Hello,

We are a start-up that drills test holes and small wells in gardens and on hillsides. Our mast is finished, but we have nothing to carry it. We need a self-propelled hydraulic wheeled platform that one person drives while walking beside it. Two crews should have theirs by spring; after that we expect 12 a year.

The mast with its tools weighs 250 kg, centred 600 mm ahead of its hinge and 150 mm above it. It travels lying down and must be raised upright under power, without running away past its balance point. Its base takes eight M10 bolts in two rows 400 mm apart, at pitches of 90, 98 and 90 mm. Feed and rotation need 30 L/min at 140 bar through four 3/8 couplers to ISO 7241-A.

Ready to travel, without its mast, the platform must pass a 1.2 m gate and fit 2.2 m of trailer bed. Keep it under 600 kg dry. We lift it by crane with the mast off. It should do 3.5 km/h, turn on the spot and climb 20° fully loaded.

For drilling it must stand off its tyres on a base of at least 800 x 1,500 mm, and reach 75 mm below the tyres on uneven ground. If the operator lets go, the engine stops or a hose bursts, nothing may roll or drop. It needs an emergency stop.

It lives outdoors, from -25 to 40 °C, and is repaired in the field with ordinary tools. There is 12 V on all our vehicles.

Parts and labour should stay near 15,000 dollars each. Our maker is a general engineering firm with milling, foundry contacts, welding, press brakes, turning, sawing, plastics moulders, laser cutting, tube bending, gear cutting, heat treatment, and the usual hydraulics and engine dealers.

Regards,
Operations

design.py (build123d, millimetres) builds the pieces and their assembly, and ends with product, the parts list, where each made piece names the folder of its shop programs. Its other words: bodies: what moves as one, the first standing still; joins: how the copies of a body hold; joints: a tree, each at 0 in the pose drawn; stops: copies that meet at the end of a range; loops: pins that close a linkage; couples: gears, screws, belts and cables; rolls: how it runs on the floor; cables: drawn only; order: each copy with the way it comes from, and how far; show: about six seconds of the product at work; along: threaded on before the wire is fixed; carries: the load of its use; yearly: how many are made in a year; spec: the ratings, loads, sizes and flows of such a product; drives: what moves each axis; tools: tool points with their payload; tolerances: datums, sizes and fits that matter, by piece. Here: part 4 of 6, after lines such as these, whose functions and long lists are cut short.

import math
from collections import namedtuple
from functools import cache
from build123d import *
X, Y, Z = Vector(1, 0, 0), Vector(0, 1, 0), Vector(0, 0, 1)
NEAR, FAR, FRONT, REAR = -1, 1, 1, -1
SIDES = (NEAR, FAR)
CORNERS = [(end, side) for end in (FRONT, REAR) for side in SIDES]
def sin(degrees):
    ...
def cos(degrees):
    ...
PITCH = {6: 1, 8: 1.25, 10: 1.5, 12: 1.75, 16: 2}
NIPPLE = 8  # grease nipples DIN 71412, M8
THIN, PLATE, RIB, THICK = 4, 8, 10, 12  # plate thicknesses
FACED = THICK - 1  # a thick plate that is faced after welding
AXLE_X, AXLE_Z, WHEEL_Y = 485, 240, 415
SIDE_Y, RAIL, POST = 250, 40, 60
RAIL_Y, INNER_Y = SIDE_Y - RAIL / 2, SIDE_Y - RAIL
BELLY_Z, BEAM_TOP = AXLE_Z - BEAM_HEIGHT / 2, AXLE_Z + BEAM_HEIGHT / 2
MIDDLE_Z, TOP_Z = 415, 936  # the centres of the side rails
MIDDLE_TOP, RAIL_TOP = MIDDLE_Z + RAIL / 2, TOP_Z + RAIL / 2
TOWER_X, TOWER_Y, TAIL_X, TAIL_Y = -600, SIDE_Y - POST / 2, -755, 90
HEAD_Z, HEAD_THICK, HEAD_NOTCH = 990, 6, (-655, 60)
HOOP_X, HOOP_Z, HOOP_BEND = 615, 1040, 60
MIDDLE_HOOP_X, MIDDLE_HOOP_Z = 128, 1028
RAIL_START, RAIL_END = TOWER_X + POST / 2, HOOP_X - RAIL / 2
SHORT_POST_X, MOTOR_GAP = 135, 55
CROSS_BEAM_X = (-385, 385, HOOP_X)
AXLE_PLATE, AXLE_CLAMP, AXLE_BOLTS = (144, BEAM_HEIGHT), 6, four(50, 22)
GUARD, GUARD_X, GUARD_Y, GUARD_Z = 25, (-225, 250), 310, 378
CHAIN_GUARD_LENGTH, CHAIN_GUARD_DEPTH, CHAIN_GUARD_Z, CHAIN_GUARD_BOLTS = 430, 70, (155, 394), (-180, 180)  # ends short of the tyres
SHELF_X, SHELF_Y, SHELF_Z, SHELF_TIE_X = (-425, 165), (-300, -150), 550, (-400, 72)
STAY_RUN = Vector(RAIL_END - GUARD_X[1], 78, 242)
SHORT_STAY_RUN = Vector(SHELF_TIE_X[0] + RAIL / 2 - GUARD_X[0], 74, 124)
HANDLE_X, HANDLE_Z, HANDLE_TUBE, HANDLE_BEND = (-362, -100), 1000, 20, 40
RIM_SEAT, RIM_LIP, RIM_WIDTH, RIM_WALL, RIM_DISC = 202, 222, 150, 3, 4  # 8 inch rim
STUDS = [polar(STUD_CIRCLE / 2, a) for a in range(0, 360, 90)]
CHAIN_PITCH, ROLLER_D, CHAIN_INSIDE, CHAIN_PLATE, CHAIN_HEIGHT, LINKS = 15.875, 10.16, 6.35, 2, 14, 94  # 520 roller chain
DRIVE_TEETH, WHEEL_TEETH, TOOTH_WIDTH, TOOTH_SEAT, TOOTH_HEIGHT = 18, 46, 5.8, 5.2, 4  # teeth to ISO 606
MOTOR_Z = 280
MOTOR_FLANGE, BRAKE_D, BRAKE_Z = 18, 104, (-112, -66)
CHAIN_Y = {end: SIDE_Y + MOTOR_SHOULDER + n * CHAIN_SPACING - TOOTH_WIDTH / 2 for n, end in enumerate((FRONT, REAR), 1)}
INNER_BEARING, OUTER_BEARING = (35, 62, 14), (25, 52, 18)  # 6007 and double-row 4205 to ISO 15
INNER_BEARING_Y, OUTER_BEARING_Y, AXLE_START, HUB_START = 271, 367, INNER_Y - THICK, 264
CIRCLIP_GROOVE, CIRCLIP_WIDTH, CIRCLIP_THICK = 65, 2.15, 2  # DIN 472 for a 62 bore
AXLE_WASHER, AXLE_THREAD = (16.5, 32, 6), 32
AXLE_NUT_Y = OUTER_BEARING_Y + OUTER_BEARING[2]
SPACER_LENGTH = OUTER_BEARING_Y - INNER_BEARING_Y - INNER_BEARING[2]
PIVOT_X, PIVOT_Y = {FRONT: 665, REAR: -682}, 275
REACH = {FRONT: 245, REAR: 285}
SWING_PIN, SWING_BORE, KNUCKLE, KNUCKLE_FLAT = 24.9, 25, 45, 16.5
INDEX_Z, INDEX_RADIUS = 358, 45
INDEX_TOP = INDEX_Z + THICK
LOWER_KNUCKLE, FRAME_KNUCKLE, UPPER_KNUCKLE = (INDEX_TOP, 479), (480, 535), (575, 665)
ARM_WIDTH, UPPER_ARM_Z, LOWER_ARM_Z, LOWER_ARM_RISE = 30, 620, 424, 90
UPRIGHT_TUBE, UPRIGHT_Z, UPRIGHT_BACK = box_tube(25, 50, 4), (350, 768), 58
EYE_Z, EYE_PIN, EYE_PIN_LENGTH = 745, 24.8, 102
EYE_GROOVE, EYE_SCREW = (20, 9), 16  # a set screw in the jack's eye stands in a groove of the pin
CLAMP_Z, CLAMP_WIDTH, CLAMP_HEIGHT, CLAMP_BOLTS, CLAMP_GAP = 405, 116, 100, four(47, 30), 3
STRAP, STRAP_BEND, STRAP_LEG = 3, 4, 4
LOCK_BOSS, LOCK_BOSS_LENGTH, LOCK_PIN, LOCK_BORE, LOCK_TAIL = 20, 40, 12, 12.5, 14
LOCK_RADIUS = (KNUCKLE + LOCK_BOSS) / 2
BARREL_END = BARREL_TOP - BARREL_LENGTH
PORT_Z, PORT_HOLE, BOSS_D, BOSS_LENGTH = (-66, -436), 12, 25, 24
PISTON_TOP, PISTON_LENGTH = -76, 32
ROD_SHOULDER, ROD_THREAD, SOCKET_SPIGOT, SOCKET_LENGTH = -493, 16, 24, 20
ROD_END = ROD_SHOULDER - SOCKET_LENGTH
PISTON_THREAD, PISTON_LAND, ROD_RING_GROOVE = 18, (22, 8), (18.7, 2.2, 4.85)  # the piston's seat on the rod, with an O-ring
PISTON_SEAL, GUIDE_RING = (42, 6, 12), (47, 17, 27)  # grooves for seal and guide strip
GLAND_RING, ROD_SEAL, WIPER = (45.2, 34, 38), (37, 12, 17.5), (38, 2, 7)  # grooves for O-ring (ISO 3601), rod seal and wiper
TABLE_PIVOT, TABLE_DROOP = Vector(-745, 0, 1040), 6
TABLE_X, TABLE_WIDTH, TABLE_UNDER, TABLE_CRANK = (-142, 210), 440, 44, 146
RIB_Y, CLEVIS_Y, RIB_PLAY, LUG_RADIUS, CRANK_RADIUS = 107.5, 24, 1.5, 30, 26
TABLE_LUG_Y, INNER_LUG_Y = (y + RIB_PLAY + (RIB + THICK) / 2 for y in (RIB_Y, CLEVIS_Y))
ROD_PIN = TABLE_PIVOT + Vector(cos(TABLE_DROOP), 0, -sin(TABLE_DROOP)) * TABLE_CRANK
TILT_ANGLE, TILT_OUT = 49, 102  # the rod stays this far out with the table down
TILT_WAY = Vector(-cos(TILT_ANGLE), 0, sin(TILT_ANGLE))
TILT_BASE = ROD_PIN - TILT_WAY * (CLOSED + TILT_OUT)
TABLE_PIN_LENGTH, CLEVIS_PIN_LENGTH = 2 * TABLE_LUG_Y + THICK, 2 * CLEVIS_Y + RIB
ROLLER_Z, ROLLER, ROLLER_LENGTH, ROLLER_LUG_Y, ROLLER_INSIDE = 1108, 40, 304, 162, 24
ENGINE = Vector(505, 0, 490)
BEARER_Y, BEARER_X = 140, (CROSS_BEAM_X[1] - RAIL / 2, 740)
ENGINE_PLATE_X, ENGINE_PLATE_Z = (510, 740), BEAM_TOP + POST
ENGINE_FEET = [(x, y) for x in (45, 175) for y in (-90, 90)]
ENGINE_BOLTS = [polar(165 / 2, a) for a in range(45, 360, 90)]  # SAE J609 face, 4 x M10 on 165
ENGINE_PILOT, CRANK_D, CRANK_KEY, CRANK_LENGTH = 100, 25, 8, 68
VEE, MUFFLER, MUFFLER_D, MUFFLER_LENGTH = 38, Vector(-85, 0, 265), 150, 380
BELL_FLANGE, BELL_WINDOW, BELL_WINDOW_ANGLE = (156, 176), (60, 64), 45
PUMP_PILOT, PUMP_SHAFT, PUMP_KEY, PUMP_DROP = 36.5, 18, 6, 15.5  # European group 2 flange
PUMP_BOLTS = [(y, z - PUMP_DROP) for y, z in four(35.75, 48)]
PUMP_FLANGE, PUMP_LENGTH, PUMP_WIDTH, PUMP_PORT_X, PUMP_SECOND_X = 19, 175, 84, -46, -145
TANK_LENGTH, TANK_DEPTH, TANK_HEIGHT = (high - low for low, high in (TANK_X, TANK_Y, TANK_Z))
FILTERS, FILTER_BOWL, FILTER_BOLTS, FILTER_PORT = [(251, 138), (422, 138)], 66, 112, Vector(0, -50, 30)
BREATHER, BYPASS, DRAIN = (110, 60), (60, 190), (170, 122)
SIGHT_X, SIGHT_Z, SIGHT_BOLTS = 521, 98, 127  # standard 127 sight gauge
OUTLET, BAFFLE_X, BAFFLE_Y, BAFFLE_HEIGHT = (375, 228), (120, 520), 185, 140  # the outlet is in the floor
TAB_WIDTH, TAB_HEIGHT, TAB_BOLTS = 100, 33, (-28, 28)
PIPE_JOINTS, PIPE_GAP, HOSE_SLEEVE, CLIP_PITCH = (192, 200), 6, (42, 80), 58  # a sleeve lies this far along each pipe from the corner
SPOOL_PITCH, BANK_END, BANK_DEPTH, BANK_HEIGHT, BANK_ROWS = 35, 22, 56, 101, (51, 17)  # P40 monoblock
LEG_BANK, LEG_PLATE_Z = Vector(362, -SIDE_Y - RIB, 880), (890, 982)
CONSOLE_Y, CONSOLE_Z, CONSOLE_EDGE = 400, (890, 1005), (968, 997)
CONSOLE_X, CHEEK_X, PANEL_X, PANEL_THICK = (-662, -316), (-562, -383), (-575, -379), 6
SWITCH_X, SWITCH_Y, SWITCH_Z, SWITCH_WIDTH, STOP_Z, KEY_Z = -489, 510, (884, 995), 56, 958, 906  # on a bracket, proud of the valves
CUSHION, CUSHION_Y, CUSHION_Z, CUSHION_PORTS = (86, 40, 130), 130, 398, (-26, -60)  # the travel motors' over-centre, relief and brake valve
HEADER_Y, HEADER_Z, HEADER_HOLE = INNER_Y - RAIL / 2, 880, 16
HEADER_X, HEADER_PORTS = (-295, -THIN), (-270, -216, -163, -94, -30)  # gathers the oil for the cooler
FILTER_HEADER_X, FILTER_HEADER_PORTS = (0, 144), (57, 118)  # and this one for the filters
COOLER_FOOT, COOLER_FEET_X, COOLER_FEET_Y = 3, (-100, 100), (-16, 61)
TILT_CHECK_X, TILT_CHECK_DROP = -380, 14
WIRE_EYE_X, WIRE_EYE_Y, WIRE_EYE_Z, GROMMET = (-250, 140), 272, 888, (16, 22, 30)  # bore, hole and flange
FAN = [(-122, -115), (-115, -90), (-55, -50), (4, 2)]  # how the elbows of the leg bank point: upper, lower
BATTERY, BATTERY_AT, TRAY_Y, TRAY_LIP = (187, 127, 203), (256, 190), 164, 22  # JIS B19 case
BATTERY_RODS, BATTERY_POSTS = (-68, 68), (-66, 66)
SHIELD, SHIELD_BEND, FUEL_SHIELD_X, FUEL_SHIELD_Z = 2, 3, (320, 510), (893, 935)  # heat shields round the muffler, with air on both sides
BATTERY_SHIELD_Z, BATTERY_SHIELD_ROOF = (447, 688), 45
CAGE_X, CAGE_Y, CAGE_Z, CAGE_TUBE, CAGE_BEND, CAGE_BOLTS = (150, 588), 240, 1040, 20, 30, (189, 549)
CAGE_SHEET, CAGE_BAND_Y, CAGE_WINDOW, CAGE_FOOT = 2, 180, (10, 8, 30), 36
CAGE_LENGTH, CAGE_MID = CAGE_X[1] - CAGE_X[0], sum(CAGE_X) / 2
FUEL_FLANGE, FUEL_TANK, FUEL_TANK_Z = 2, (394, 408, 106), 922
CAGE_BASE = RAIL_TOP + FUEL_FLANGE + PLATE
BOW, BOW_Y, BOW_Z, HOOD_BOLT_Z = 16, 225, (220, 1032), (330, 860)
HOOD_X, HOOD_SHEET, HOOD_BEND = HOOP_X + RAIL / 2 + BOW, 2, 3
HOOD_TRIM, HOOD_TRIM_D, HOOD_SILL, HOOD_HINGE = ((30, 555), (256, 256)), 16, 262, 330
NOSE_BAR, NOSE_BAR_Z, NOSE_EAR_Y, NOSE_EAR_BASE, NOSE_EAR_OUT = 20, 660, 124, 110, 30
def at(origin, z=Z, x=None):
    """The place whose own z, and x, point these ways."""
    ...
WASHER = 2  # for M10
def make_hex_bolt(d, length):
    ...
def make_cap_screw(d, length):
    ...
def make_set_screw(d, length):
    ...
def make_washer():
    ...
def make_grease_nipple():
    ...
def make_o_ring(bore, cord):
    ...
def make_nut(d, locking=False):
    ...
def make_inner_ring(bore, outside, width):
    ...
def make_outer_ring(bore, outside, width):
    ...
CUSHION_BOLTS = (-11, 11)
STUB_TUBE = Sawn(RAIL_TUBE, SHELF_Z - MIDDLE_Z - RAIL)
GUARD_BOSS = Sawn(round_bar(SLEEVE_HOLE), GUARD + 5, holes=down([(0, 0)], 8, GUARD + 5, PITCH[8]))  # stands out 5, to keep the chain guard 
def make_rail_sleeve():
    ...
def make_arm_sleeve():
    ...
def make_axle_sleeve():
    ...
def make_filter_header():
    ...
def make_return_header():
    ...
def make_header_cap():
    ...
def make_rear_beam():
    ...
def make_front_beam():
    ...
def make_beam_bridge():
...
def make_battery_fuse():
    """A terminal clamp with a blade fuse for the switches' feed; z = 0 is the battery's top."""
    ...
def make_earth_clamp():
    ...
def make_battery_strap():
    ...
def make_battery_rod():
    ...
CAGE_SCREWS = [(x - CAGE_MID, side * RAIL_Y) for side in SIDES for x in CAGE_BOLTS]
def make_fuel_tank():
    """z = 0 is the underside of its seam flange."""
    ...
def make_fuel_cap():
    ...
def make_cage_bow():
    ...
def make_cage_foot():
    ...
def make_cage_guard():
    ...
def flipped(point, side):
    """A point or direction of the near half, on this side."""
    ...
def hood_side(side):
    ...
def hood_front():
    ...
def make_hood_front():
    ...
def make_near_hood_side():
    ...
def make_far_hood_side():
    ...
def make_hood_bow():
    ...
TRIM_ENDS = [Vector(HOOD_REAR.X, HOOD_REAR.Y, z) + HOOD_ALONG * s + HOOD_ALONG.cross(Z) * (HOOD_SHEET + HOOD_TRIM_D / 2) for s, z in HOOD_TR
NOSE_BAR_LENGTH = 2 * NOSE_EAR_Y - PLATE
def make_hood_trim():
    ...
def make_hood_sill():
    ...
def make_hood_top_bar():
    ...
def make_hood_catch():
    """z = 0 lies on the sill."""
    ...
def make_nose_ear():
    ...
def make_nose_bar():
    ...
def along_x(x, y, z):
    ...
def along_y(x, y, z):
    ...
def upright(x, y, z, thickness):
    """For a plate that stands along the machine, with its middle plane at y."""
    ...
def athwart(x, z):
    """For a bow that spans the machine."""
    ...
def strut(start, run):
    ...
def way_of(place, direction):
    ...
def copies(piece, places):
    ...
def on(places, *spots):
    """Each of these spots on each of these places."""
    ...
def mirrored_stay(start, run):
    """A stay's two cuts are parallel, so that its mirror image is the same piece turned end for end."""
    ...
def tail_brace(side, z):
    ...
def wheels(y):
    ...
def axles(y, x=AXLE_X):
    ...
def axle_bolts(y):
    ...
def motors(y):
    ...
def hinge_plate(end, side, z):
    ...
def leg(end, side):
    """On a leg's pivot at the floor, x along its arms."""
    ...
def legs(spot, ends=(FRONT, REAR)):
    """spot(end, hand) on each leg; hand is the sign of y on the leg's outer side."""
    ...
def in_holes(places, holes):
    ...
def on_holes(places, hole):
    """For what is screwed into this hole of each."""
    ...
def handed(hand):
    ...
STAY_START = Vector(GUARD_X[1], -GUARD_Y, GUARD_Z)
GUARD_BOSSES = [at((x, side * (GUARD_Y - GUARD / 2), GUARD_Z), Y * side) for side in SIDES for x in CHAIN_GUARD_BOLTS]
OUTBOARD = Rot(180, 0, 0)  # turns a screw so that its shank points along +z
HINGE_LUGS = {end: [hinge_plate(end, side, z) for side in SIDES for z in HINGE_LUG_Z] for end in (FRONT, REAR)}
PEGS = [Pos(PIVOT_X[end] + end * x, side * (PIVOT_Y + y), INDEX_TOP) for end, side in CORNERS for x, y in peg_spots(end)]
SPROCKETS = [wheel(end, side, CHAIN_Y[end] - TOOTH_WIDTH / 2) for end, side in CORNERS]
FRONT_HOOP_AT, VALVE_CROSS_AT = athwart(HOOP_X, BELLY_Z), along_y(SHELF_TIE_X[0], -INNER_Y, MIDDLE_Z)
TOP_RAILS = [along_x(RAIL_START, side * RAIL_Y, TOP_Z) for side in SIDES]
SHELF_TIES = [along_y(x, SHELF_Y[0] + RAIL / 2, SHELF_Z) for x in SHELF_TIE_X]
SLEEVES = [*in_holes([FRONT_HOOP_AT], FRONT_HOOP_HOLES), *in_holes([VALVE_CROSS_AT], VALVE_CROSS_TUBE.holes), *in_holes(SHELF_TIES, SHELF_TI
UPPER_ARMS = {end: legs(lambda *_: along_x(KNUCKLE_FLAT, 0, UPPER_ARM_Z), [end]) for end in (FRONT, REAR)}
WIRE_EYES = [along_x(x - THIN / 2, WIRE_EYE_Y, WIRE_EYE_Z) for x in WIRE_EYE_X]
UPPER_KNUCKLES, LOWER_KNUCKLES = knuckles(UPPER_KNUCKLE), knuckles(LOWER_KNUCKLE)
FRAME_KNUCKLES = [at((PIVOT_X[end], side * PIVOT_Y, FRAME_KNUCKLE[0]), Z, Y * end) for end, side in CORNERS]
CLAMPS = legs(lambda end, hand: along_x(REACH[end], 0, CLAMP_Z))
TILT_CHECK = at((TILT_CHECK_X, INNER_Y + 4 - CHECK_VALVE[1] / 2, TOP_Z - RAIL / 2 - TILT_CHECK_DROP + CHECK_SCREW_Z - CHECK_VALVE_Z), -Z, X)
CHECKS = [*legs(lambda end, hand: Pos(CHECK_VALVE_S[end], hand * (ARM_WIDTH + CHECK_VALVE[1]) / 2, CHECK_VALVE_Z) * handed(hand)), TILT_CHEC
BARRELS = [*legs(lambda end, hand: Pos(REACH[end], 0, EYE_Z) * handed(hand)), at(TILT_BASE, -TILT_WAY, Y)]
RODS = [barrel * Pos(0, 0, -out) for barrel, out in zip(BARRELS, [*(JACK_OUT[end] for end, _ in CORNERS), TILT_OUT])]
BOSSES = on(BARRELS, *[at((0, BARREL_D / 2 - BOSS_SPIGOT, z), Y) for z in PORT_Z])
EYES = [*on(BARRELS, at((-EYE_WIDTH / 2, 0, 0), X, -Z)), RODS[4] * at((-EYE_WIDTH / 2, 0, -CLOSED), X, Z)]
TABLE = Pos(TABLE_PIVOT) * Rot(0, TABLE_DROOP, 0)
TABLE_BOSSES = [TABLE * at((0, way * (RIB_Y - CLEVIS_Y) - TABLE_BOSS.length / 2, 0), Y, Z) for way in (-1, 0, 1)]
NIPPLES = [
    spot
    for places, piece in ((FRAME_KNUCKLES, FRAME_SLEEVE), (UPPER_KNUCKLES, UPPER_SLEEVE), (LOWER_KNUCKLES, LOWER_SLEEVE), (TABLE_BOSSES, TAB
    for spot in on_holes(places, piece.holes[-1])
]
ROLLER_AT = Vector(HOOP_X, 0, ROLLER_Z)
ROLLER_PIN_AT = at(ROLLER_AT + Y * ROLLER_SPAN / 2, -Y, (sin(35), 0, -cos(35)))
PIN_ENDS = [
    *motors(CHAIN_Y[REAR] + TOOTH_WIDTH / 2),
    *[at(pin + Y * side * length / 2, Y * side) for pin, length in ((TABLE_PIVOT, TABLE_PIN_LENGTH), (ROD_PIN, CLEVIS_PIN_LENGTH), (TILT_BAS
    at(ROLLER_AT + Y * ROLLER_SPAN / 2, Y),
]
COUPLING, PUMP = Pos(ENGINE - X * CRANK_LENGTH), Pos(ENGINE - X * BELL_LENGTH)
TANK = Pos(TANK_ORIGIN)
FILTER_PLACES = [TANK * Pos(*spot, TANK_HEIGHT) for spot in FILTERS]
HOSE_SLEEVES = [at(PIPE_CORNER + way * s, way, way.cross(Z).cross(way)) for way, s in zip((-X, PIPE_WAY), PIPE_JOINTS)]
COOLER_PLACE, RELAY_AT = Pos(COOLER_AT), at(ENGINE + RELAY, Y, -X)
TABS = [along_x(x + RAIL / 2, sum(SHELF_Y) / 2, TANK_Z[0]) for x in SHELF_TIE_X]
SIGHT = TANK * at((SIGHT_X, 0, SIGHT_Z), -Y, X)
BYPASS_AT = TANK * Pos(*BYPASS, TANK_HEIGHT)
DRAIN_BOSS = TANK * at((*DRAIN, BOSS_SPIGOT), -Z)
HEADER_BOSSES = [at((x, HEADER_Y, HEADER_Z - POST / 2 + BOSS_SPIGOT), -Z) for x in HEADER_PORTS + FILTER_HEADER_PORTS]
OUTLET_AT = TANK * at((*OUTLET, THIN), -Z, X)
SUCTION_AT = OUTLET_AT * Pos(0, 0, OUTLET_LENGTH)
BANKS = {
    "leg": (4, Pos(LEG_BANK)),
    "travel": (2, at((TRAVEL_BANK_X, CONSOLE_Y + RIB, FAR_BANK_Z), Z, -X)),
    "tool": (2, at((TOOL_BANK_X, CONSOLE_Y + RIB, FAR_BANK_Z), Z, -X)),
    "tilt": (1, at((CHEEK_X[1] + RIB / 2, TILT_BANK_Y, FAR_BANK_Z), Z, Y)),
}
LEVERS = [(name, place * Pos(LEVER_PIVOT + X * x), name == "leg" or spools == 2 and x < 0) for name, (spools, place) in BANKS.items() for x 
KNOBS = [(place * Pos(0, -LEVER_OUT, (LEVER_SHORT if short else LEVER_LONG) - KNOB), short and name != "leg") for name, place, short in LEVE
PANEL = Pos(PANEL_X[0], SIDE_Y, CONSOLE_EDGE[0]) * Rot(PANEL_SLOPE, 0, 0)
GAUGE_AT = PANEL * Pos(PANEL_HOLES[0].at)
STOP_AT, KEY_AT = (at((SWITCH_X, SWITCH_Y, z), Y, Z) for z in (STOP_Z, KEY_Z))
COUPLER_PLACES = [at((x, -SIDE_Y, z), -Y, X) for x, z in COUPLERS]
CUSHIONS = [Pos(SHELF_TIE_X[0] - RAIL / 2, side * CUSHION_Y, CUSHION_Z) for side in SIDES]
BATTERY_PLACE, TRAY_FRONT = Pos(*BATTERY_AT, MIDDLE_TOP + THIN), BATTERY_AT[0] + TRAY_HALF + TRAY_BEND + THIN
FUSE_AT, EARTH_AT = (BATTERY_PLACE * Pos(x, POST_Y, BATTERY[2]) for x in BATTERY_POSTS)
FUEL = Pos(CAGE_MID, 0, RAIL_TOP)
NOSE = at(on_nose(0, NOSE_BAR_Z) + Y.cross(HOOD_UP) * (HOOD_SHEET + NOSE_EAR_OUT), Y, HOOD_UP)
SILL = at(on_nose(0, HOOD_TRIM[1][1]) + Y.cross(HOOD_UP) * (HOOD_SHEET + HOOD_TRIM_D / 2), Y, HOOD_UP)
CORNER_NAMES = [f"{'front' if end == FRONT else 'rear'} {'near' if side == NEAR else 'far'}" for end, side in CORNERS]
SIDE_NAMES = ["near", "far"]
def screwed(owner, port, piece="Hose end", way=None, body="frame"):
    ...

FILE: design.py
def hose_ends():
    ends = {}
    for k, ((x, z), angle) in enumerate(zip([(x, z) for x in spool_x(4) for z in BANK_ROWS], sum(FAN, ()))):
        ends["leg", k] = screwed(BANKS["leg"][1], bank_ports(4)[k], "Hose elbow" if k % 2 else "Long hose elbow", (cos(angle), 0, sin(angle)))
    ends["leg", "out"] = screwed(BANKS["leg"][1], bank_ports(4)[9], "Reducing elbow", (0, sin(20), -cos(20)))
    ends["leg", "in"] = screwed(BANKS["leg"][1], bank_ports(4)[8], "Long reducing elbow", -Z)
    for name in ("travel", "tool", "tilt"):
        spools, place = BANKS[name]
        for k, port in enumerate(bank_ports(spools)[: 2 * spools]):
            ends[name, k] = screwed(place, port, "Hose elbow" if k % 2 else "Long hose elbow", -Z)
        ends[name, "in"], ends[name, "out"] = (screwed(place, port, "Main hose end", X) for port in bank_ports(spools)[2 * spools :])
    for n, spot in enumerate(HEADER_BOSSES):
        ends["header", n] = screwed(spot, HEADER_BOSS.holes[0], "Reducing hose end" if n in (2, 6) else "Main hose end", Y)
    for n, port in enumerate(COOLER_PORTS):
        ends["cooler", n] = screwed(COOLER_PLACE, port, "Main hose elbow", Z)
    for name, end in (("travel", 1), ("tool", -1)):
        ends[name, "spare"] = screwed(BANKS[name][1], bank_ports(2, end)[-1], "Return elbow", -Z)
    ends["travel", "in"] = ends["travel", "in"]._replace(piece="Gauge hose end")
    for k, ((end, side), name) in enumerate(zip(CORNERS, CORNER_NAMES)):
        along, body = way_of(leg(end, side), X), f"{name} leg"
        inner, outer, *feeds = CHECK_VALVE_HOLES[:4] if end == side else [CHECK_VALVE_HOLES[n] for n in (1, 0, 3, 2)]
        ends[name, "inner"] = screwed(CHECKS[k], inner, "Pipe elbow", Z, body)
        ends[name, "outer"] = screwed(CHECKS[k], outer, "Long pipe elbow", -Z, body)
        for n, port in enumerate(feeds):
            ends[name, n] = screwed(CHECKS[k], port, "Hose end" if end == FRONT else "Hose elbow", (-sin(10), -side * cos(10), 0), body)
        ends[name, "top"] = screwed(BOSSES[2 * k], PORT_BOSS.holes[0], "Throttle pipe elbow", Z * sin(55) - along * cos(55), body)
        ends[name, "bottom"] = screwed(BOSSES[2 * k + 1], PORT_BOSS.holes[0], "Pipe elbow", Z, body)
    for n, key in enumerate(("top", "bottom")):
        ends["ram", key] = screwed(BOSSES[8 + n], PORT_BOSS.holes[0], "Throttle elbow", Y - TILT_WAY if n else Y + TILT_WAY, "tilt barrel")
    for n, port in enumerate(CHECK_VALVE_HOLES[:4]):
        ends["tilt check", n] = screwed(TILT_CHECK, port, "Hose elbow", -Z) if n == 1 else screwed(TILT_CHECK, port, way=Y)
    for name, motor, cushion in zip(SIDE_NAMES, motors(SIDE_Y), CUSHIONS):
        for n in (0, 1):
            ends[f"{name} motor", n] = screwed(motor, MOTOR_PORTS[n], "Reducing hose end", Y)
            ends[f"{name} cushion", n] = screwed(cushion, CUSHION_HOLES[n], way=Y)
            ends[f"{name} cushion", n + 2] = screwed(cushion, CUSHION_HOLES[n + 2], "Hose elbow", -Z)
        ends[f"{name} motor", "brake"] = screwed(motor, MOTOR_PORTS[2], "Brake hose end", Y)
        ends[f"{name} cushion", "brake"] = screwed(cushion, CUSHION_HOLES[4], "Brake hose elbow", X)
    for n, place in enumerate(COUPLER_PLACES):
        ends["coupler", n] = screwed(place, COUPLER_HOLES[0], way=X)
    ends["tank", "out"] = screwed(SUCTION_AT, SUCTION_HOLES[0], "Suction hose end", Y)
    ends["pump", "in"] = screwed(PUMP, PUMP_HOLES[0], "Suction elbow", -X)
    ends["pump", "second"] = screwed(PUMP, PUMP_HOLES[2], "Reducing elbow", (-sin(20), 0, cos(20)))
    ends["pump", "main"] = screwed(PUMP, PUMP_HOLES[1], "Main hose elbow", (-cos(10), 0, sin(10)))
    ends["bypass", 0] = screwed(BYPASS_AT, BYPASS_HOLES[0], "Long hose elbow", -Z)
    return ends


HOSE_ENDS = hose_ends()


def fittings(piece):
    return [fitting.place for fitting in HOSE_ENDS.values() if fitting.piece == piece]


if __name__ == "__main__":
    assembly = Compound(
        children=[
            FRONT_HOOP_AT * make_front_hoop(),  # Front hoop-1
            *copies(make_cross_beam(), [along_y(x, -INNER_Y, AXLE_Z) for x in CROSS_BEAM_X]),  # Cross beam
            *copies(make_front_beam(), [along_x(MOTOR_GAP, side * RAIL_Y, AXLE_Z) for side in SIDES]),  # Front beam
            *copies(make_rear_beam(), [along_x(RAIL_START, side * RAIL_Y, AXLE_Z) for side in SIDES]),  # Rear beam
            *copies(make_beam_bridge(), [along_x(-MOTOR_GAP, side * (SIDE_Y - 9), BELLY_Z + 5) for side in SIDES]),  # Beam bridge
            *copies(make_motor_plate(), [upright(0, side * (SIDE_Y + PLATE / 2), MOTOR_Z, PLATE) for side in SIDES]),  # Motor plate
            *copies(make_axle_sleeve(), axle_bolts(INNER_Y)),  # Axle sleeve
            *copies(make_short_post(), [Pos(end * SHORT_POST_X, side * RAIL_Y, BEAM_TOP) for end, side in CORNERS]),  # Short post
            *copies(make_middle_rail(), [along_x(RAIL_START, side * RAIL_Y, MIDDLE_Z) for side in SIDES]),  # Middle rail
            *copies(make_top_rail(), TOP_RAILS),  # Top rail
            *copies(make_tower_post(), [Pos(x, side * y, BELLY_Z) for x, y in ((TOWER_X, TOWER_Y), (TAIL_X, TAIL_Y)) for side in SIDES]),  # Tower post
            *copies(make_tail_brace(), [tail_brace(side, z) for z in (BELLY_Z + POST / 2, HEAD_Z - POST / 2) for side in SIDES]),  # Tail brace
            *copies(make_tail_tie(), [along_y(TAIL_X, POST / 2 - TAIL_Y, z) for z in (BELLY_Z + POST / 2, HEAD_Z - POST / 2)]),  # Tail tie
            Pos(0, 0, HEAD_Z) * make_head_plate(),  # Head plate-1
            *copies(make_table_lug(), [upright(TABLE_PIVOT.X, side * y, TABLE_PIVOT.Z, THICK) for y in (TABLE_LUG_Y, INNER_LUG_Y) for side in SIDES]),  # Table lug
            along_y(-SHORT_POST_X, -INNER_Y, MIDDLE_TOP - POST / 2) * make_tilt_beam(),  # Tilt beam-1
            *copies(make_tilt_lug(), [upright(TILT_BASE.X, side * CLEVIS_Y, TILT_BASE.Z, RIB) for side in SIDES]),  # Tilt lug
            VALVE_CROSS_AT * make_valve_cross_tube(),  # Valve cross tube-1
            *copies(make_cross_tube(), [along_y(SHELF_TIE_X[1], -INNER_Y, MIDDLE_Z), along_y(MIDDLE_HOOP_X, -INNER_Y, TOP_Z)]),  # Cross tube
            *copies(make_stub_tube(), [*[Pos(x, y, MIDDLE_TOP) for x in SHELF_TIE_X for y in (-RAIL_Y, SHELF_Y[1])], *[along_y(BATTERY_AT[0] + x, INNER_Y - STUB_TUBE.length, MIDDLE_Z) for x in (-60, 60)]]),  # Stub tube
            *copies(make_shelf_rail(), [along_x(SHELF_X[0], y, SHELF_Z) for y in SHELF_Y]),  # Shelf rail
            *copies(make_shelf_tie(), SHELF_TIES),  # Shelf tie
            *copies(make_rail_sleeve(), SLEEVES),  # Rail sleeve
            *copies(make_cooler_pad(), [COOLER_PLACE * Pos(x, 0, -RIB) for x in COOLER_FEET_X]),  # Cooler pad
            *copies(make_wire_eye(), WIRE_EYES),  # Wire eye
            *copies(make_grommet(), WIRE_EYES),  # Grommet
            *copies(make_far_post(), [Pos(x, RAIL_Y, MIDDLE_TOP) for x in (-SHORT_POST_X, MIDDLE_HOOP_X)]),  # Far post
            along_x(HEADER_X[0], HEADER_Y, HEADER_Z) * make_return_header(),  # Return header-1
            along_x(FILTER_HEADER_X[0], HEADER_Y, HEADER_Z) * make_filter_header(),  # Filter header-1
            *copies(make_header_cap(), [along_x(x, HEADER_Y, HEADER_Z) for x in (HEADER_X[0] - THIN, HEADER_X[1], FILTER_HEADER_X[1])]),  # Header cap
            *copies(make_header_boss(), HEADER_BOSSES),  # Header boss
            strut(PIPE_CORNER + PIPE_RUN - PIPE_WAY * RETURN_PIPE.length, PIPE_RUN) * make_return_pipe(),  # Return pipe-1
            athwart(MIDDLE_HOOP_X, RAIL_TOP) * make_middle_hoop(),  # Middle hoop-1
            *copies(make_guard_stub(), [at((end * SHORT_POST_X, side * SIDE_Y, GUARD_Z), Y * side, X) for end, side in CORNERS]),  # Guard stub
            *copies(make_guard_rail(), [along_x(GUARD_X[0], side * GUARD_Y, GUARD_Z) for side in SIDES]),  # Guard rail
            *copies(make_guard_boss(), GUARD_BOSSES),  # Guard boss
            *copies(make_stay(), [strut(STAY_START, STAY_RUN), mirrored_stay(STAY_START, STAY_RUN), Pos(sum(GUARD_X), 0, 0) * Rot(0, 0, 180) * strut(STAY_START, STAY_RUN)]),  # Stay
            strut((GUARD_X[0], -GUARD_Y, GUARD_Z), SHORT_STAY_RUN) * make_short_stay(),  # Short stay-1
            *copies(make_engine_bearer(), [along_x(BEARER_X[0], side * BEARER_Y, BEAM_TOP + POST / 2) for side in SIDES]),  # Engine bearer
            Pos(ENGINE.X, 0, ENGINE_PLATE_Z) * make_engine_plate(),  # Engine plate-1
            at((TRAY_FRONT, BATTERY_AT[1], MIDDLE_TOP + TRAY_BEND + THIN), -X, -Z) * make_battery_tray(),  # Battery tray-1
            at((TRAY_FRONT + SHIELD, BATTERY_AT[1], BATTERY_SHIELD_Z[1]), -X, Z) * make_battery_heat_shield(),  # Battery heat shield-1
            at((sum(FUEL_SHIELD_X) / 2, INNER_Y, FUEL_SHIELD_Z[0] + SHIELD_CORNER), -Y, -Z) * make_fuel_heat_shield(),  # Fuel heat shield-1
            upright(RAIL_START, PLATE / 2 - SIDE_Y, TOP_Z, PLATE) * make_coupler_plate(),  # Coupler plate-1
            upright(LEG_BANK.X, LEG_BANK.Y + RIB / 2, LEG_BANK.Z, RIB) * make_leg_valve_plate(),  # Leg valve plate-1
            *copies(make_console_cheek(), [along_x(x - RIB / 2, SIDE_Y, TOP_Z) for x in CHEEK_X]),  # Console cheek
            PANEL * make_console_panel(),  # Console panel-1
            upright(SWITCH_X, CONSOLE_Y + RIB / 2, TOP_Z, RIB) * make_console_plate(),  # Console plate-1
            at((SWITCH_X, SWITCH_Y, BRACKET_Z), -Y, Z) * make_switch_bracket(),  # Switch bracket-1
            upright(TILT_CHECK_X, INNER_Y + 4 + THIN / 2, TOP_Z - RAIL / 2, THIN) * make_check_valve_tab(),  # Check valve tab-1
            Pos(sum(HANDLE_X) / 2, SIDE_Y + HANDLE_TUBE / 2, HANDLE_FOOT) * make_grab_handle(),  # Grab handle-1
            *copies(make_roller_lug(), [upright(HOOP_X, side * ROLLER_LUG_Y, ROLLER_Z, THICK) for side in SIDES]),  # Roller lug
            *copies(make_front_index_plate(), [hinge_plate(FRONT, side, INDEX_Z) for side in SIDES]),  # Front index plate
            *copies(make_rear_index_plate(), [hinge_plate(REAR, side, INDEX_Z) for side in SIDES]),  # Rear index plate
            *copies(make_front_hinge_lug(), HINGE_LUGS[FRONT]),  # Front hinge lug
            *copies(make_rear_hinge_lug(), HINGE_LUGS[REAR]),  # Rear hinge lug
            *copies(make_frame_knuckle(), FRAME_KNUCKLES),  # Frame knuckle
            *copies(make_stop_peg(), PEGS),  # Stop peg
            # travel drive
            *copies(make_travel_motor(), motors(SIDE_Y)),  # Travel motor
            *copies(make_motor_shaft(), motors(SIDE_Y)),  # Motor shaft
            *copies(make_hex_bolt(12, 45), on(motors(SIDE_Y + PLATE), *map(Pos, MOTOR_BOLT_SPOTS))),  # Motor bolt
            *copies(make_nut(12, True), on(motors(SIDE_Y - MOTOR_FLANGE), *[Pos(spot) * OUTBOARD for spot in MOTOR_BOLT_SPOTS])),  # Motor nut
            *copies(make_drive_sprocket(), [at((0, side * (CHAIN_Y[REAR] + TOOTH_WIDTH / 2), MOTOR_Z), Y * -side, X) for side in SIDES]),  # Drive sprocket
            *copies(make_end_washer(), PIN_ENDS),  # End washer
            *copies(make_cap_screw(10, 20), on(PIN_ENDS, Pos(0, 0, THIN))),  # End screw with thread lock
            *copies(make_chain(), [at((0, side * CHAIN_Y[end], MOTOR_Z), Y * -end, X * end) for end, side in CORNERS]),  # Chain
            *copies(make_chain_guard(), [at((0, side * (GUARD_Y - GUARD / 2 + GUARD_BOSS.length - SHIELD_BEND), CHAIN_GUARD_Z[1]), -Z, Y * side) for side in SIDES]),  # Chain guard
            *copies(make_hex_bolt(8, 20), on(GUARD_BOSSES, Pos(0, 0, GUARD_BOSS.length + SHIELD))),  # Chain guard screw
            *copies(make_stub_axle(), axles(AXLE_BACK)),  # Stub axle
            *copies(make_axle_plate(), axles(AXLE_START)),  # Axle plate
            *copies(make_axle_clamp_plate(), axles(SIDE_Y)),  # Axle clamp plate
            *copies(make_washer(), axle_bolts(SIDE_Y + AXLE_CLAMP) + axle_bolts(AXLE_START - WASHER)),  # Axle clamp washer
            *copies(make_hex_bolt(10, 80), axle_bolts(SIDE_Y + AXLE_CLAMP + WASHER)),  # Axle clamp bolt
            *copies(make_nut(10, True), on(axle_bolts(AXLE_START - WASHER), OUTBOARD)),  # Axle clamp nut
            *copies(make_hub(), wheels(HUB_START)[:2]),  # Hub
            *copies(make_rear_hub(), wheels(HUB_START)[2:]),  # Rear hub
            *copies(make_hub_flange(), [*wheels(WHEEL_Y - FACED), *on(SPROCKETS, Pos(0, 0, TOOTH_WIDTH + FACED) * OUTBOARD)]),  # Hub flange
            *copies(make_wheel_sprocket(), SPROCKETS),  # Wheel sprocket
            *copies(make_hex_bolt(12, 20), on(SPROCKETS, *[Pos(spot) * OUTBOARD for spot in STUDS])),  # Sprocket bolt with thread lock
            *copies(make_inner_ring(*INNER_BEARING), wheels(INNER_BEARING_Y)),  # Inner bearing inner ring
            *copies(make_outer_ring(*INNER_BEARING), wheels(INNER_BEARING_Y)),  # Inner bearing outer ring
            *copies(make_inner_ring(*OUTER_BEARING), wheels(OUTER_BEARING_Y)),  # Outer bearing inner ring
            *copies(make_outer_ring(*OUTER_BEARING), wheels(OUTER_BEARING_Y)),  # Outer bearing outer ring
            *copies(make_bearing_spacer(), wheels(OUTER_BEARING_Y - SPACER_LENGTH)),  # Bearing spacer
            *copies(make_circlip(), wheels(INNER_BEARING_Y - CIRCLIP_THICK)),  # Circlip
            *copies(make_axle_washer(), wheels(AXLE_NUT_Y)),  # Axle washer
            *copies(make_nut(16, True), wheels(AXLE_NUT_Y + AXLE_WASHER[2])),  # Axle nut
            *copies(make_hex_bolt(12, 35), on(wheels(WHEEL_Y - FACED), *[Pos(spot) * OUTBOARD for spot in STUDS])),  # Wheel stud
            *copies(make_rim(), wheels(WHEEL_Y)),  # Rim
            *copies(make_tyre(), [along_y(end * AXLE_X, side * WHEEL_Y, AXLE_Z) for end, side in CORNERS]),  # Tyre
            *copies(make_nut(12), on(wheels(WHEEL_Y + RIM_DISC), *map(Pos, STUDS))),  # Wheel nut
            # legs
            *copies(make_upper_knuckle(), UPPER_KNUCKLES),  # Upper knuckle
            *copies(make_lower_knuckle(), LOWER_KNUCKLES),  # Lower knuckle
            *copies(make_front_upper_arm(), UPPER_ARMS[FRONT]),  # Front upper arm
            *copies(make_rear_upper_arm(), UPPER_ARMS[REAR]),  # Rear upper arm
            *copies(make_arm_sleeve(), [spot for end, arms in UPPER_ARMS.items() for spot in in_holes(arms, upper_arm(end).holes)]),  # Arm sleeve
            *copies(make_front_lower_arm(), legs(lambda end, hand: strut((KNUCKLE_FLAT, 0, LOWER_ARM_Z), Vector(arm_run(end), 0, LOWER_ARM_RISE)), [FRONT])),  # Front lower arm
            *copies(make_rear_lower_arm(), legs(lambda end, hand: strut((KNUCKLE_FLAT, 0, LOWER_ARM_Z), Vector(arm_run(end), 0, LOWER_ARM_RISE)), [REAR])),  # Rear lower arm
            *copies(make_lock_boss(), [boss for z in (LOWER_KNUCKLE[0] + 2, LOWER_KNUCKLE[1] - LOCK_BOSS_LENGTH) for boss in legs(lambda end, hand: Pos(0, hand * LOCK_RADIUS, z))]),  # Lock boss
            *copies(make_upright(), legs(lambda end, hand: Pos(REACH[end] - UPRIGHT_BACK + UPRIGHT_TUBE["w"] / 2, 0, UPRIGHT_Z[0]))),  # Upright
            *copies(make_upright_cap(), legs(lambda end, hand: Pos(REACH[end] - UPRIGHT_BACK + UPRIGHT_TUBE["w"] / 2, 0, UPRIGHT_Z[1]))),  # Upright cap
            *copies(make_jack_pin(), legs(lambda end, hand: along_x(REACH[end] - EYE_SEAT, 0, EYE_Z))),  # Jack pin
            *copies(make_clamp_strap(), on(CLAMPS, *[half * Pos(-STRAP_MIDDLE, 0, CLAMP_GAP / 2) for half in (OUTBOARD, Location())])),  # Clamp strap
            *copies(make_hex_bolt(8, 20), on(CLAMPS, *[Pos(*spot, CLAMP_GAP / 2 + STRAP) for spot in CLAMP_BOLTS])),  # Clamp bolt
            *copies(make_nut(8, True), on(CLAMPS, *[OUTBOARD * Pos(*spot, CLAMP_GAP / 2 + STRAP) for spot in CLAMP_BOLTS])),  # Clamp nut
            *copies(make_swing_pin(), legs(lambda end, hand: Pos(0, 0, INDEX_TOP - SWING_PIN_TAIL))),  # Swing pin
            *copies(make_nut(16, True), legs(lambda end, hand: Pos(0, 0, INDEX_Z) * OUTBOARD)),  # Swing pin nut
            *copies(make_eye_bolt(), [Pos(PIVOT_X[end], side * PIVOT_Y, UPPER_KNUCKLE[1] + 1) for end, side in CORNERS]),  # Eye bolt
            *copies(make_lock_pin(), legs(lambda end, hand: Pos(0, hand * LOCK_RADIUS, INDEX_Z - LOCK_TAIL) * handed(hand))),  # Lock pin
            *copies(make_grease_nipple(), NIPPLES),  # Grease nipple
            *copies(make_check_valve(), CHECKS),  # Check valve
            *copies(make_cap_screw(6, 40), on(CHECKS[:4], *[at(Vector(hole.at) - Y * ARM_WIDTH, -Y) for hole in CHECK_VALVE_HOLES[4:]])),  # Check valve screw
            *copies(make_cap_screw(6, 12), on(CHECKS[4:], *[at(Vector(hole.at) - Y * THIN, -Y) for hole in CHECK_VALVE_HOLES[4:]])),  # Tab screw
            # cylinders
            *copies(make_barrel(), on(BARRELS, Pos(0, 0, BARREL_END))),  # Barrel
            *copies(make_cylinder_cap(), on(BARRELS, Pos(0, 0, PISTON_TOP))),  # Cylinder cap
            *copies(make_cylinder_eye(), EYES),  # Cylinder eye
            *copies(make_set_screw(NIPPLE, EYE_SCREW), on_holes(EYES[:4], EYE.holes[0])),  # Eye set screw
            BARRELS[4] * Pos(0, 0, PISTON_TOP - TILT_OUT) * make_stop_bar(),  # Stop bar-1
            *copies(make_port_boss(), [*BOSSES, DRAIN_BOSS]),  # Port boss
            *copies(make_gland(), on(BARRELS, Pos(0, 0, GLAND_START))),  # Gland
            *copies(make_o_ring(*O_RING), on(BARRELS, Pos(0, 0, GLAND_START + sum(GLAND_RING[1:]) / 2))),  # Gland O-ring
            *copies(make_rod_seal(), on(BARRELS, Pos(0, 0, GLAND_START + ROD_SEAL[1]))),  # Rod seal
            *copies(make_wiper(), on(BARRELS, Pos(0, 0, GLAND_START + WIPER[2]) * OUTBOARD)),  # Wiper
            *copies(make_piston_rod(), on(RODS, Pos(0, 0, ROD_SHOULDER - ROD_TIP))),  # Piston rod
            *copies(make_o_ring(*ROD_RING), on(RODS, Pos(0, 0, PISTON_TOP - PISTON_LENGTH + sum(ROD_RING_GROOVE[1:]) / 2))),  # Rod O-ring
            *copies(make_piston(), on(RODS, Pos(0, 0, PISTON_TOP - PISTON_LENGTH))),  # Piston
            *copies(make_piston_seal(), on(RODS, Pos(0, 0, PISTON_TOP - PISTON_LENGTH + PISTON_SEAL[1]))),  # Piston seal
            *copies(make_guide_ring(), on(RODS, Pos(0, 0, PISTON_TOP - PISTON_LENGTH + GUIDE_RING[1]))),  # Guide ring
            *copies(make_front_foot(), on(RODS[:2], Pos(0, 0, ROD_END))),  # Front foot
            *copies(make_rear_foot(), on(RODS[2:4], Pos(0, 0, ROD_END))),  # Rear foot
            *copies(make_rod_socket(), on(RODS[:4], Pos(0, 0, ROD_END))),  # Rod socket
            RODS[4] * Pos(0, 0, ROD_END) * make_rod_socket(),  # Eye socket-1
            # mast table and roller
            TABLE * Pos(0, 0, TABLE_UNDER) * make_mast_table(),  # Mast table-1
            *copies(make_table_rib(), [TABLE * upright(0, side * y, 0, RIB) for y in (RIB_Y, CLEVIS_Y) for side in SIDES]),  # Table rib

            *copies(make_table_boss(), TABLE_BOSSES),  # Table boss
            at(TABLE_PIVOT - Y * TABLE_PIN_LENGTH / 2, Y) * make_table_pin(),  # Table pin-1
            *copies(make_clevis_pin(), [at(pin - Y * CLEVIS_PIN_LENGTH / 2, Y) for pin in (ROD_PIN, TILT_BASE)]),  # Clevis pin
            at(ROLLER_AT - Y * ROLLER_LENGTH / 2, Y) * make_roller(),  # Roller-1
            *copies(make_roller_bush(), [at(ROLLER_AT + Y * side * ROLLER_LENGTH / 2, Y * side) for side in SIDES]),  # Roller bush
            ROLLER_PIN_AT * make_roller_pin(),  # Roller pin-1
            ROLLER_PIN_AT * Pos(0, 0, CLIP_Z) * make_spring_clip(),  # Spring clip-1
            # engine and pump
            Pos(ENGINE) * make_engine_block(),  # Engine block-1
            Pos(ENGINE) * make_engine_shroud(),  # Engine shroud-1
            Pos(ENGINE) * make_muffler(),  # Muffler-1
            at(ENGINE + MUFFLER + Y * MUFFLER_LENGTH / 2, Y, X) * make_tail_pipe(),  # Tail pipe-1
            RELAY_AT * make_run_relay(),  # Run relay-1
            RELAY_AT * Pos(0, 0, RELAY_TAB) * make_cap_screw(6, 12),  # Relay screw-1
            Pos(ENGINE) * make_crankshaft(),  # Crankshaft-1
            *copies(make_hex_bolt(10, 25), [Pos(ENGINE.X + x, y, ENGINE_PLATE_Z) * OUTBOARD for x, y in ENGINE_FEET]),  # Engine bolt with thread lock
            COUPLING * make_engine_hub(),  # Engine hub-1
            COUPLING * make_coupling_spider(),  # Coupling spider-1
            COUPLING * make_pump_hub(),  # Pump hub-1
            *copies(make_set_screw(8, SET_SCREW), [COUPLING * at((holes[0].at[0], 0, -d / 2 - SET_SCREW), -Z) for holes, d in ((ENGINE_HUB_HOLES, CRANK_D), (PUMP_HUB_HOLES, PUMP_SHAFT))]),  # Hub set screw
            Pos(ENGINE) * along_x(-FACED, 0, 0) * make_engine_flange(),  # Engine flange-1
            PUMP * at((BELL_SEAT, 0, 0), X, (0, -cos(BELL_WINDOW_ANGLE), -sin(BELL_WINDOW_ANGLE))) * make_bell_tube(),  # Bell tube-1
            PUMP * at((FACED, 0, 0), -X, -Y) * make_pump_flange(),  # Pump flange-1
            PUMP * along_x(0, 0, 0) * make_centring_ring(),  # Centring ring-1
            *copies(make_cap_screw(10, 30), [at(ENGINE + (-FACED, y, z), -X) for y, z in ENGINE_BOLTS]),  # Bell screw
            PUMP * make_pump(),  # Pump-1
            PUMP * make_pump_shaft(),  # Pump shaft-1
            *copies(make_cap_screw(8, 30), [PUMP * at((-PUMP_FLANGE, y, z), -X) for y, z in PUMP_BOLTS]),  # Pump screw
            # oil tank
            TANK * FLOOR_PLACE * make_tank_floor(),  # Tank floor-1
            TANK * LID_PLACE * make_tank_lid(),  # Tank lid-1
            *copies(make_tank_wall(), [TANK * along_x(x, 0, 0) for x in (0, TANK_LENGTH - THIN)]),  # Tank wall
            TANK * upright(0, BAFFLE_Y, THIN, THIN) * make_tank_baffle(),  # Tank baffle-1
            *copies(make_filter_pad(), on(FILTER_PLACES, Pos(0, 0, -THIN - PLATE))),  # Filter pad
            *copies(make_lid_pad(), [TANK * Pos(*spot, TANK_HEIGHT - LID_STEM) for spot in (BREATHER, BYPASS)]),  # Lid pad
            SIGHT * Pos(0, 0, -THIN - RIB) * make_sight_pad(),  # Sight pad-1
            *copies(make_tank_tab(), TABS),  # Tank tab
            OUTLET_AT * make_outlet_boss(),  # Outlet boss-1
            *copies(make_hex_bolt(8, 55), on(TABS, *[Pos(x, -RAIL / 2, THIN) for x in TAB_BOLTS])),  # Tank bolt
            *copies(make_nut(8, True), on(TABS, *[Pos(x, -RAIL / 2, -RAIL) * OUTBOARD for x in TAB_BOLTS])),  # Tank nut
            *copies(make_return_filter(), FILTER_PLACES),  # Return filter
            FILTER_PLACES[0] * at(FILTER_PORT, -Y, X) * make_filter_bend(),  # Filter bend-1
            FILTER_PLACES[1] * at(FILTER_PORT - Y * BRANCH_SHOULDER, Y) * make_pipe_branch(),  # Pipe branch-1
            Pos(PIPE_CORNER) * make_filter_manifold(),  # Filter manifold-1
            *copies(make_hose_sleeve(), HOSE_SLEEVES),  # Hose sleeve
            *copies(make_hose_clip(), on(HOSE_SLEEVES, *[Pos(0, 0, way * CLIP_PITCH / 2) for way in (-1, 1)])),  # Hose clip
            *copies(make_cap_screw(6, 20), [TANK * Pos(*spot, TANK_HEIGHT + FILTER_EAR) for spot in FILTER_SCREWS]),  # Filter screw
            TANK * Pos(*BREATHER, TANK_HEIGHT) * make_breather(),  # Breather-1
            SIGHT * make_sight_gauge(),  # Sight gauge-1
            SIGHT * make_sight_glass(),  # Sight glass-1
            *copies(make_hex_bolt(10, 30), [SIGHT * Pos(0, z - SIGHT_Z, SIGHT_THICK) for z in SIGHT_SCREWS]),  # Banjo bolt
            DRAIN_BOSS * Pos(0, 0, BOSS_SPIGOT + BOSS_LENGTH) * make_drain_plug(),  # Drain plug-1
            BYPASS_AT * make_bypass_valve(),  # Bypass valve-1
            BYPASS_AT * make_bypass_handle(),  # Bypass handle-1
            SUCTION_AT * make_suction_valve(),  # Suction valve-1
            COOLER_PLACE * make_oil_cooler(),  # Oil cooler-1
            *copies(make_cap_screw(8, 12), [COOLER_PLACE * Pos(x, y, COOLER_FOOT) for x in COOLER_FEET_X for y in COOLER_FEET_Y]),  # Cooler screw
            # valves and hose ends
            BANKS["leg"][1] * make_leg_valve_bank(),  # Leg valve bank-1
            BANKS["travel"][1] * make_travel_valve_bank(),  # Travel valve bank-1
            BANKS["tool"][1] * make_tool_valve_bank(),  # Tool valve bank-1
            BANKS["tilt"][1] * make_tilt_valve(),  # Tilt valve-1
            *copies(make_short_lever(), [place for _, place, short in LEVERS if short]),  # Short lever
            *copies(make_long_lever(), [place for _, place, short in LEVERS if not short]),  # Long lever
            *copies(make_taper_knob(), [place for place, oval in KNOBS if not oval]),  # Taper knob
            *copies(make_oval_knob(), [place for place, oval in KNOBS if oval]),  # Oval knob
            *copies(make_cap_screw(8, 65), [place * at((x, -BANK_DEPTH, z), -Y) for spools, place in BANKS.values() for x, z in bank_bolts(spools)]),  # Bank screw
            *copies(make_cushion_valve(), CUSHIONS),  # Cushion valve
            *copies(make_hex_bolt(8, 55), on(CUSHIONS, *[at((RAIL, y, MIDDLE_Z - CUSHION_Z), X) for y in CUSHION_BOLTS])),  # Cushion valve bolt
            *copies(make_quick_coupler(), COUPLER_PLACES),  # Quick coupler
            *copies(make_panel_nut(), [*on(COUPLER_PLACES, Pos(0, 0, -COUPLER_TAIL)), *on((STOP_AT, KEY_AT), Pos(0, 0, -SWITCH_STEM))]),  # Panel nut
            GAUGE_AT * make_pressure_gauge(),  # Pressure gauge-1
            *copies(make_hose_end("Brake hose end"), fittings("Brake hose end")),  # Brake hose end
            *copies(make_hose_end("Brake hose elbow"), fittings("Brake hose elbow")),  # Brake hose elbow
            *copies(make_hose_end("Hose end"), fittings("Hose end")),  # Hose end
            *copies(make_hose_end("Hose elbow"), fittings("Hose elbow")),  # Hose elbow
            *copies(make_hose_end("Long hose elbow"), fittings("Long hose elbow")),  # Long hose elbow
            *copies(make_hose_end("Reducing hose end"), fittings("Reducing hose end")),  # Reducing hose end
            *copies(make_hose_end("Reducing elbow"), fittings("Reducing elbow")),  # Reducing elbow
            *copies(make_hose_end("Long reducing elbow"), fittings("Long reducing elbow")),  # Long reducing elbow
            *copies(make_hose_end("Main hose end"), fittings("Main hose end")),  # Main hose end
            *copies(make_hose_end("Return elbow"), fittings("Return elbow")),  # Return elbow
            *copies(make_hose_end("Main hose elbow"), fittings("Main hose elbow")),  # Main hose elbow
            *copies(make_hose_end("Suction hose end"), fittings("Suction hose end")),  # Suction hose end
            *copies(make_hose_end("Suction elbow"), fittings("Suction elbow")),  # Suction elbow
            *copies(make_gauge_hose_end(), fittings("Gauge hose end")),  # Gauge hose end
            *copies(make_throttle_elbow(), fittings("Throttle elbow")),  # Throttle elbow
            *copies(make_hose_end("Pipe elbow"), fittings("Pipe elbow")),  # Pipe elbow
            *copies(make_hose_end("Long pipe elbow"), fittings("Long pipe elbow")),  # Long pipe elbow
            *copies(make_throttle_elbow("Throttle pipe elbow"), fittings("Throttle pipe elbow")),  # Throttle pipe elbow
            # battery, fuel tank, cage and hood
            STOP_AT * make_stop_button(),  # Emergency stop button-1
            KEY_AT * make_key_switch(),  # Key switch-1
            BATTERY_PLACE * make_battery(),  # Battery-1
            FUSE_AT * make_battery_fuse(),  # Battery fuse-1
            EARTH_AT * make_earth_clamp(),  # Earth terminal-1
            Pos(*BATTERY_AT, BATTERY_STRAP_Z) * make_battery_strap(),  # Battery strap-1
            *copies(make_battery_rod(), [BATTERY_PLACE * Pos(0, y, (BATTERY_ROD + BATTERY[2]) / 2) for y in BATTERY_RODS]),  # Battery rod
            *copies(make_nut(8, True), [BATTERY_PLACE * Pos(0, y) * end for end in (Pos(0, 0, BATTERY[2] + THIN), Pos(0, 0, -THIN) * OUTBOARD) for y in BATTERY_RODS]),  # Battery nut
            FUEL * make_fuel_tank(),  # Fuel tank-1
            Pos(CAGE_MID, 0, FUEL_TANK_Z + FUEL_TANK[2] + 2) * make_fuel_cap(),  # Fuel cap-1
            *copies(make_cage_foot(), [at((CAGE_MID, side * RAIL_Y, CAGE_BASE - PLATE), Z, X * side) for side in SIDES]),  # Cage foot
            *copies(make_cage_bow(), [athwart(CAGE_MID + way * (CAGE_LENGTH - CAGE_TUBE) / 2, CAGE_BASE) for way in (-1, 1)]),  # Cage bow
            *copies(make_cage_guard(), [at((CAGE_MID, side * (CAGE_Y + CAGE_SHEET / 2), CAGE_Z - CAGE_BEND), Y * -side, Z) for side in SIDES]),  # Cage guard
            *copies(make_hex_bolt(8, 50), [FUEL * Pos(*spot, -RAIL) * OUTBOARD for spot in CAGE_SCREWS]),  # Cage bolt
            athwart(HOOD_X - BOW / 2, BOW_Z[0]) * make_hood_bow(),  # Hood bow-1
            hood_front().place * make_hood_front(),  # Hood front-1
            hood_side(NEAR).place * make_near_hood_side(),  # Near hood side-1
            hood_side(FAR).place * make_far_hood_side(),  # Far hood side-1
            *copies(make_hood_trim(), [at(flipped(TRIM_ENDS[0], side), flipped(TRIM_ENDS[1] - TRIM_ENDS[0], side)) for side in SIDES]),  # Hood trim
            SILL * Pos(0, 0, -HOOD_SILL / 2) * make_hood_sill(),  # Hood sill-1
            SILL * at((0, HOOD_TRIM_D / 2, 0), Y, X) * make_hood_catch(),  # Hood catch-1
            along_y(HOOD_X - 4, -HOOD_HINGE / 2, BOW_Z[1] + (BOW + HOOD_TRIM_D) / 2) * make_hood_top_bar(),  # Hood top bar-1
            *copies(make_nose_ear(), [NOSE * Pos(0, 0, side * NOSE_EAR_Y - PLATE / 2) for side in SIDES]),  # Nose ear
            NOSE * Pos(0, 0, -NOSE_BAR_LENGTH / 2) * make_nose_bar(),  # Nose bar-1
            *copies(make_cap_screw(8, 20), [NOSE * at((0, 0, side * (NOSE_EAR_Y + PLATE / 2)), Z * side) for side in SIDES]),  # Nose bar screw
            *copies(make_hex_bolt(8, 55), [at((RAIL_END, side * BOW_Y, z), -X) for side in SIDES for z in HOOD_BOLT_Z]),  # Hood bolt
        ]
    )


# ================================================================ the product: pieces
BLACK, RED, ZINC = "black paint", "#c8141e paint", "zinc steel"
S235, S355, C45 = "mild steel S235", "structural steel S355", "steel C45"
PIECES = {}


def made(material, finish, names, **more):
    for name in names.split(", "):
        PIECES[name] = {"folder": name.lower().replace(" ", "_"), "material": material, "finish": finish, **more}


def bought(name, article, finish=None, material=None, grams=None, **more):
    PIECES[name] = {"bought": article, **{k: v for k, v in dict(finish=finish, material=material, grams=grams).items() if v}, **more}


def tapped(holes):
    return [{"male": False, "d": h.d, "pitch": h.pitch, "from": list(h.at), "to": list(Vector(h.at) + Vector(h.along) * h.depth)} for h in holes if h.pitch]


def threads_of(shape):
    return [{"male": t.male, "d": t.d, "pitch": t.pitch, "from": [0, 0, t.start], "to": [0, 0, t.end]} for t in shape.threads] + tapped(shape.holes)


def stem(d, pitch, length):
    return [{"male": True, "d": d, "pitch": pitch, "from": [0, 0, 0], "to": [0, 0, -length]}]


made(S235, BLACK, "Front hoop")
made(S355, BLACK, "Cross beam, Front beam, Rear beam, Beam bridge, Short post, Middle rail, Top rail, Tower post, Tail brace, Tail tie, Head plate")
made(S235, BLACK, "Valve cross tube, Cross tube, Stub tube, Shelf rail, Shelf tie, Far post, Middle hoop, Guard stub, Guard rail, Stay, Short stay, Engine bearer")
made(S235, BLACK, "Engine plate, Battery tray, Coupler plate, Leg valve plate, Console cheek, Console panel, Console plate, Check valve tab, Grab handle, Roller lug, Rail sleeve, Wire eye")
made(S355, BLACK, "Stop peg, Axle sleeve, Axle plate, Axle clamp plate, Table boss")
made(S235, BLACK, "Switch bracket, Cooler pad, Fuel heat shield, Battery heat shield, Chain guard, Guard boss")
made(S235, "steel", "Tank baffle, Filter pad, Lid pad, Sight pad, Stop bar")  # bare, in the oil
made(S355, BLACK, "Motor plate, Table lug, Tilt beam, Tilt lug, Front index plate, Rear index plate, Front hinge lug, Rear hinge lug, Frame knuckle, Mast table, Table rib, Cylinder cap, Cylinder eye")
made(S235, BLACK, "Return header, Filter header, Header cap, Return pipe, Filter manifold, Battery strap, Hood bow, Hood trim, Hood sill, Hood top bar, Nose ear")
made(S235, BLACK, "Pipe branch", threads=threads_of(PIPE_BRANCH))
made("steel DC01", BLACK, "Hood front, Near hood side, Far hood side")
made(S355, RED, "Hub flange, Upper knuckle, Lower knuckle, Front upper arm, Rear upper arm, Front lower arm, Rear lower arm, Lock boss, Upright, Jack pin, Roller")
made(S235, RED, "Arm sleeve, Upright cap, Clamp strap, Engine flange, Bell tube, Pump flange, Cage foot, Cage bow, Cage guard, Nose bar")
made(S235, RED, "Tank floor, Tank lid, Tank wall, Tank tab")
made(S235, RED, "Outlet boss", threads=threads_of(OUTLET_BOSS))
made(S355, RED, "Hub, Rear hub", inside="dark grey steel")
made(S235, RED, "Front foot, Rear foot")
made(S355, BLACK, "Stub axle", threads=threads_of(STUB_AXLE))
made(S355, BLACK, "Barrel", threads=threads_of(BARREL))
made(S355, RED, "Rod socket", threads=threads_of(ROD_SOCKET))
PIECES["Eye socket"] = {**PIECES["Rod socket"], "finish": BLACK}
made(S355, BLACK, "Port boss, Header boss")
made(C45, "chrome", "Piston rod", threads=threads_of(PISTON_ROD))
made(C45, "steel", "Piston", threads=threads_of(PISTON))
made("cast iron", BLACK, "Gland", threads=threads_of(GLAND))
made(C45, "blackened steel", "Bearing spacer, Centring ring")
made("alloy steel 42CrMo4", ZINC, "Swing pin", threads=threads_of(SWING_PIVOT))  # quenched and tempered bar
made(C45, ZINC, "Table pin, Clevis pin, Roller pin")
made(S235, ZINC, "End washer, Axle washer")
made("alloy steel 42CrMo4", "blackened steel", "Drive sprocket")
made("wear steel 450 HB", "blackened steel", "Wheel sprocket")

# Through bolts have lock nuts. Every screw in a tapped hole, and each rod's two threads, are set with medium thread lock.
# The axle clamp bolts are class 10.9 and their nuts class 10, at 65 N m on bare faces: they hold 45 kN, against 26 kN from a stalled motor's chain and its tyre.
# The motor bolts, class 8.8, and the axle nuts are tightened to 80 N m.
# The wheel nuts have cone seats, and are drawn plain
for name, size in {
    "Axle clamp bolt": "ISO4017 M10x80", "Axle clamp washer": "ISO7089 M10", "Axle clamp nut": "ISO7040 M10",
    "Hub set screw": f"ISO4026 M8x{SET_SCREW}", "Eye set screw": f"ISO4026 M8x{EYE_SCREW}", "Cooler screw": "ISO4762 M8x12", "Relay screw": "ISO4762 M6x12",
    "Motor bolt": "ISO4017 M12x45", "Motor nut": "ISO7040 M12", "Sprocket bolt with thread lock": "ISO4017 M12x20", "Wheel stud": "ISO4017 M12x35", "Wheel nut": "ISO4032 M12",
    "End screw with thread lock": "ISO4762 M10x20", "Axle nut": "ISO7040 M16", "Swing pin nut": "ISO7040 M16",
    "Clamp bolt": "ISO4017 M8x20", "Clamp nut": "ISO7040 M8", "Check valve screw": "ISO4762 M6x40", "Tab screw": "ISO4762 M6x12", "Filter screw": "ISO4762 M6x20",
    "Engine bolt with thread lock": "ISO4017 M10x25", "Bell screw": "ISO4762 M10x30", "Pump screw": "ISO4762 M8x30", "Bank screw": "ISO4762 M8x65",
    "Tank bolt": "ISO4017 M8x55", "Tank nut": "ISO7040 M8", "Cushion valve bolt": "ISO4017 M8x55", "Hood bolt": "ISO4017 M8x55", "Cage bolt": "ISO4017 M8x50",
    "Battery rod": f"ROD M8x{BATTERY_ROD}", "Battery nut": "ISO7040 M8", "Nose bar screw": "ISO4762 M8x20", "Chain guard screw": "ISO4017 M8x20",
}.items():
    bought(name, size)

MOTOR = "orbital hydraulic motor BMR-BK 160 cm3 with spring-applied disc brake of 400 N m, 270 N m at 120 bar, 360 N m at 160 bar, 32 mm keyed shaft"
WHEEL = "wheel 8 x 5.5 on 4 x 110 with tubeless chevron tyre 19x7-8, 4 ply"
PETROL = "air-cooled V-twin petrol motor 640 cm3, 17 kW, 43 N m, 3600 rpm, with 12 V starter, fuel solenoid, charging regulator and muffler"
GEAR_PUMP = "tandem gear pump, group 2, 11 + 4 cm3, 200 bar"
JAW = "jaw coupling, size 28, 95 N m"
P40 = "monoblock directional valve P40 with spring-centred hand levers, open centre, 40 L/min, relief 160 bar"
SIGHT_GLASS, BALL_VALVE, TANK_UNIT = "oil sight gauge 127", "angle ball valve M22 x 1.5 to G3/8, 250 bar", "steel fuel tank 15 L with cap and tap"
bought("Travel motor", MOTOR, BLACK, "cast iron", 10600, threads=tapped(MOTOR_PORTS))
bought("Motor shaft", MOTOR, "steel", "steel", 900, threads=tapped(MOTOR_SHAFT_HOLES))
# The chains are guarded between the tyres, but still open at the guards' ends and the wheel sprockets.
bought("Chain", f"roller chain 520, {LINKS} links", "#c9b77a steel", "steel", 1450)
bought("Inner bearing inner ring", "ball bearing 6007-2RS C3", "steel", "bearing steel", 60)
bought("Inner bearing outer ring", "ball bearing 6007-2RS C3", "steel", "bearing steel", 100)
bought("Outer bearing inner ring", "double-row ball bearing 4205-2RS C3", "steel", "bearing steel", 55)
bought("Outer bearing outer ring", "double-row ball bearing 4205-2RS C3", "steel", "bearing steel", 110)
bought("Grease nipple", f"grease nipple DIN 71412 A M{NIPPLE}", ZINC, "steel", 4, threads=stem(NIPPLE, PITCH[NIPPLE], 5.5))
bought("Circlip", "circlip DIN 472 62 x 2", "blackened steel", "spring steel", 11, flexible=True)
bought("Rim", WHEEL, "white paint", "steel", 2900)
bought("Tyre", WHEEL, "black rubber", "rubber NR", 6200)
bought("Eye bolt", "eye bolt DIN 580 M16", RED, "steel", 280, threads=stem(16, PITCH[16], 27))
bought("Lock pin", f"drop pin with pull ring {LOCK_PIN} x {LOCK_PIN_LENGTH}", "blackened steel", "steel", 150)
bought("Check valve", "double pilot-operated check valve G3/8, 350 bar", ZINC, "steel", 650, threads=tapped(CHECK_VALVE_HOLES))
# Both O-rings are 90 Shore A: they hold 160 bar without back-up rings.
bought("Gland O-ring", f"ORING {O_RING[0]}x{O_RING[1]}", material="rubber NBR")
bought("Rod O-ring", f"ORING {ROD_RING[0]}x{ROD_RING[1]}", material="rubber NBR")
bought("Grommet", f"push-in grommet {GROMMET[0]} x {GROMMET[1]} x {THIN}", "black rubber", "rubber EPDM", 3)
bought("Rod seal", "rod seal 30 x 37 x 5", "blue rubber", "rubber NBR", 3)
bought("Wiper", "rod wiper 30 x 38 x 4.7", "black rubber", "rubber NBR", 2)
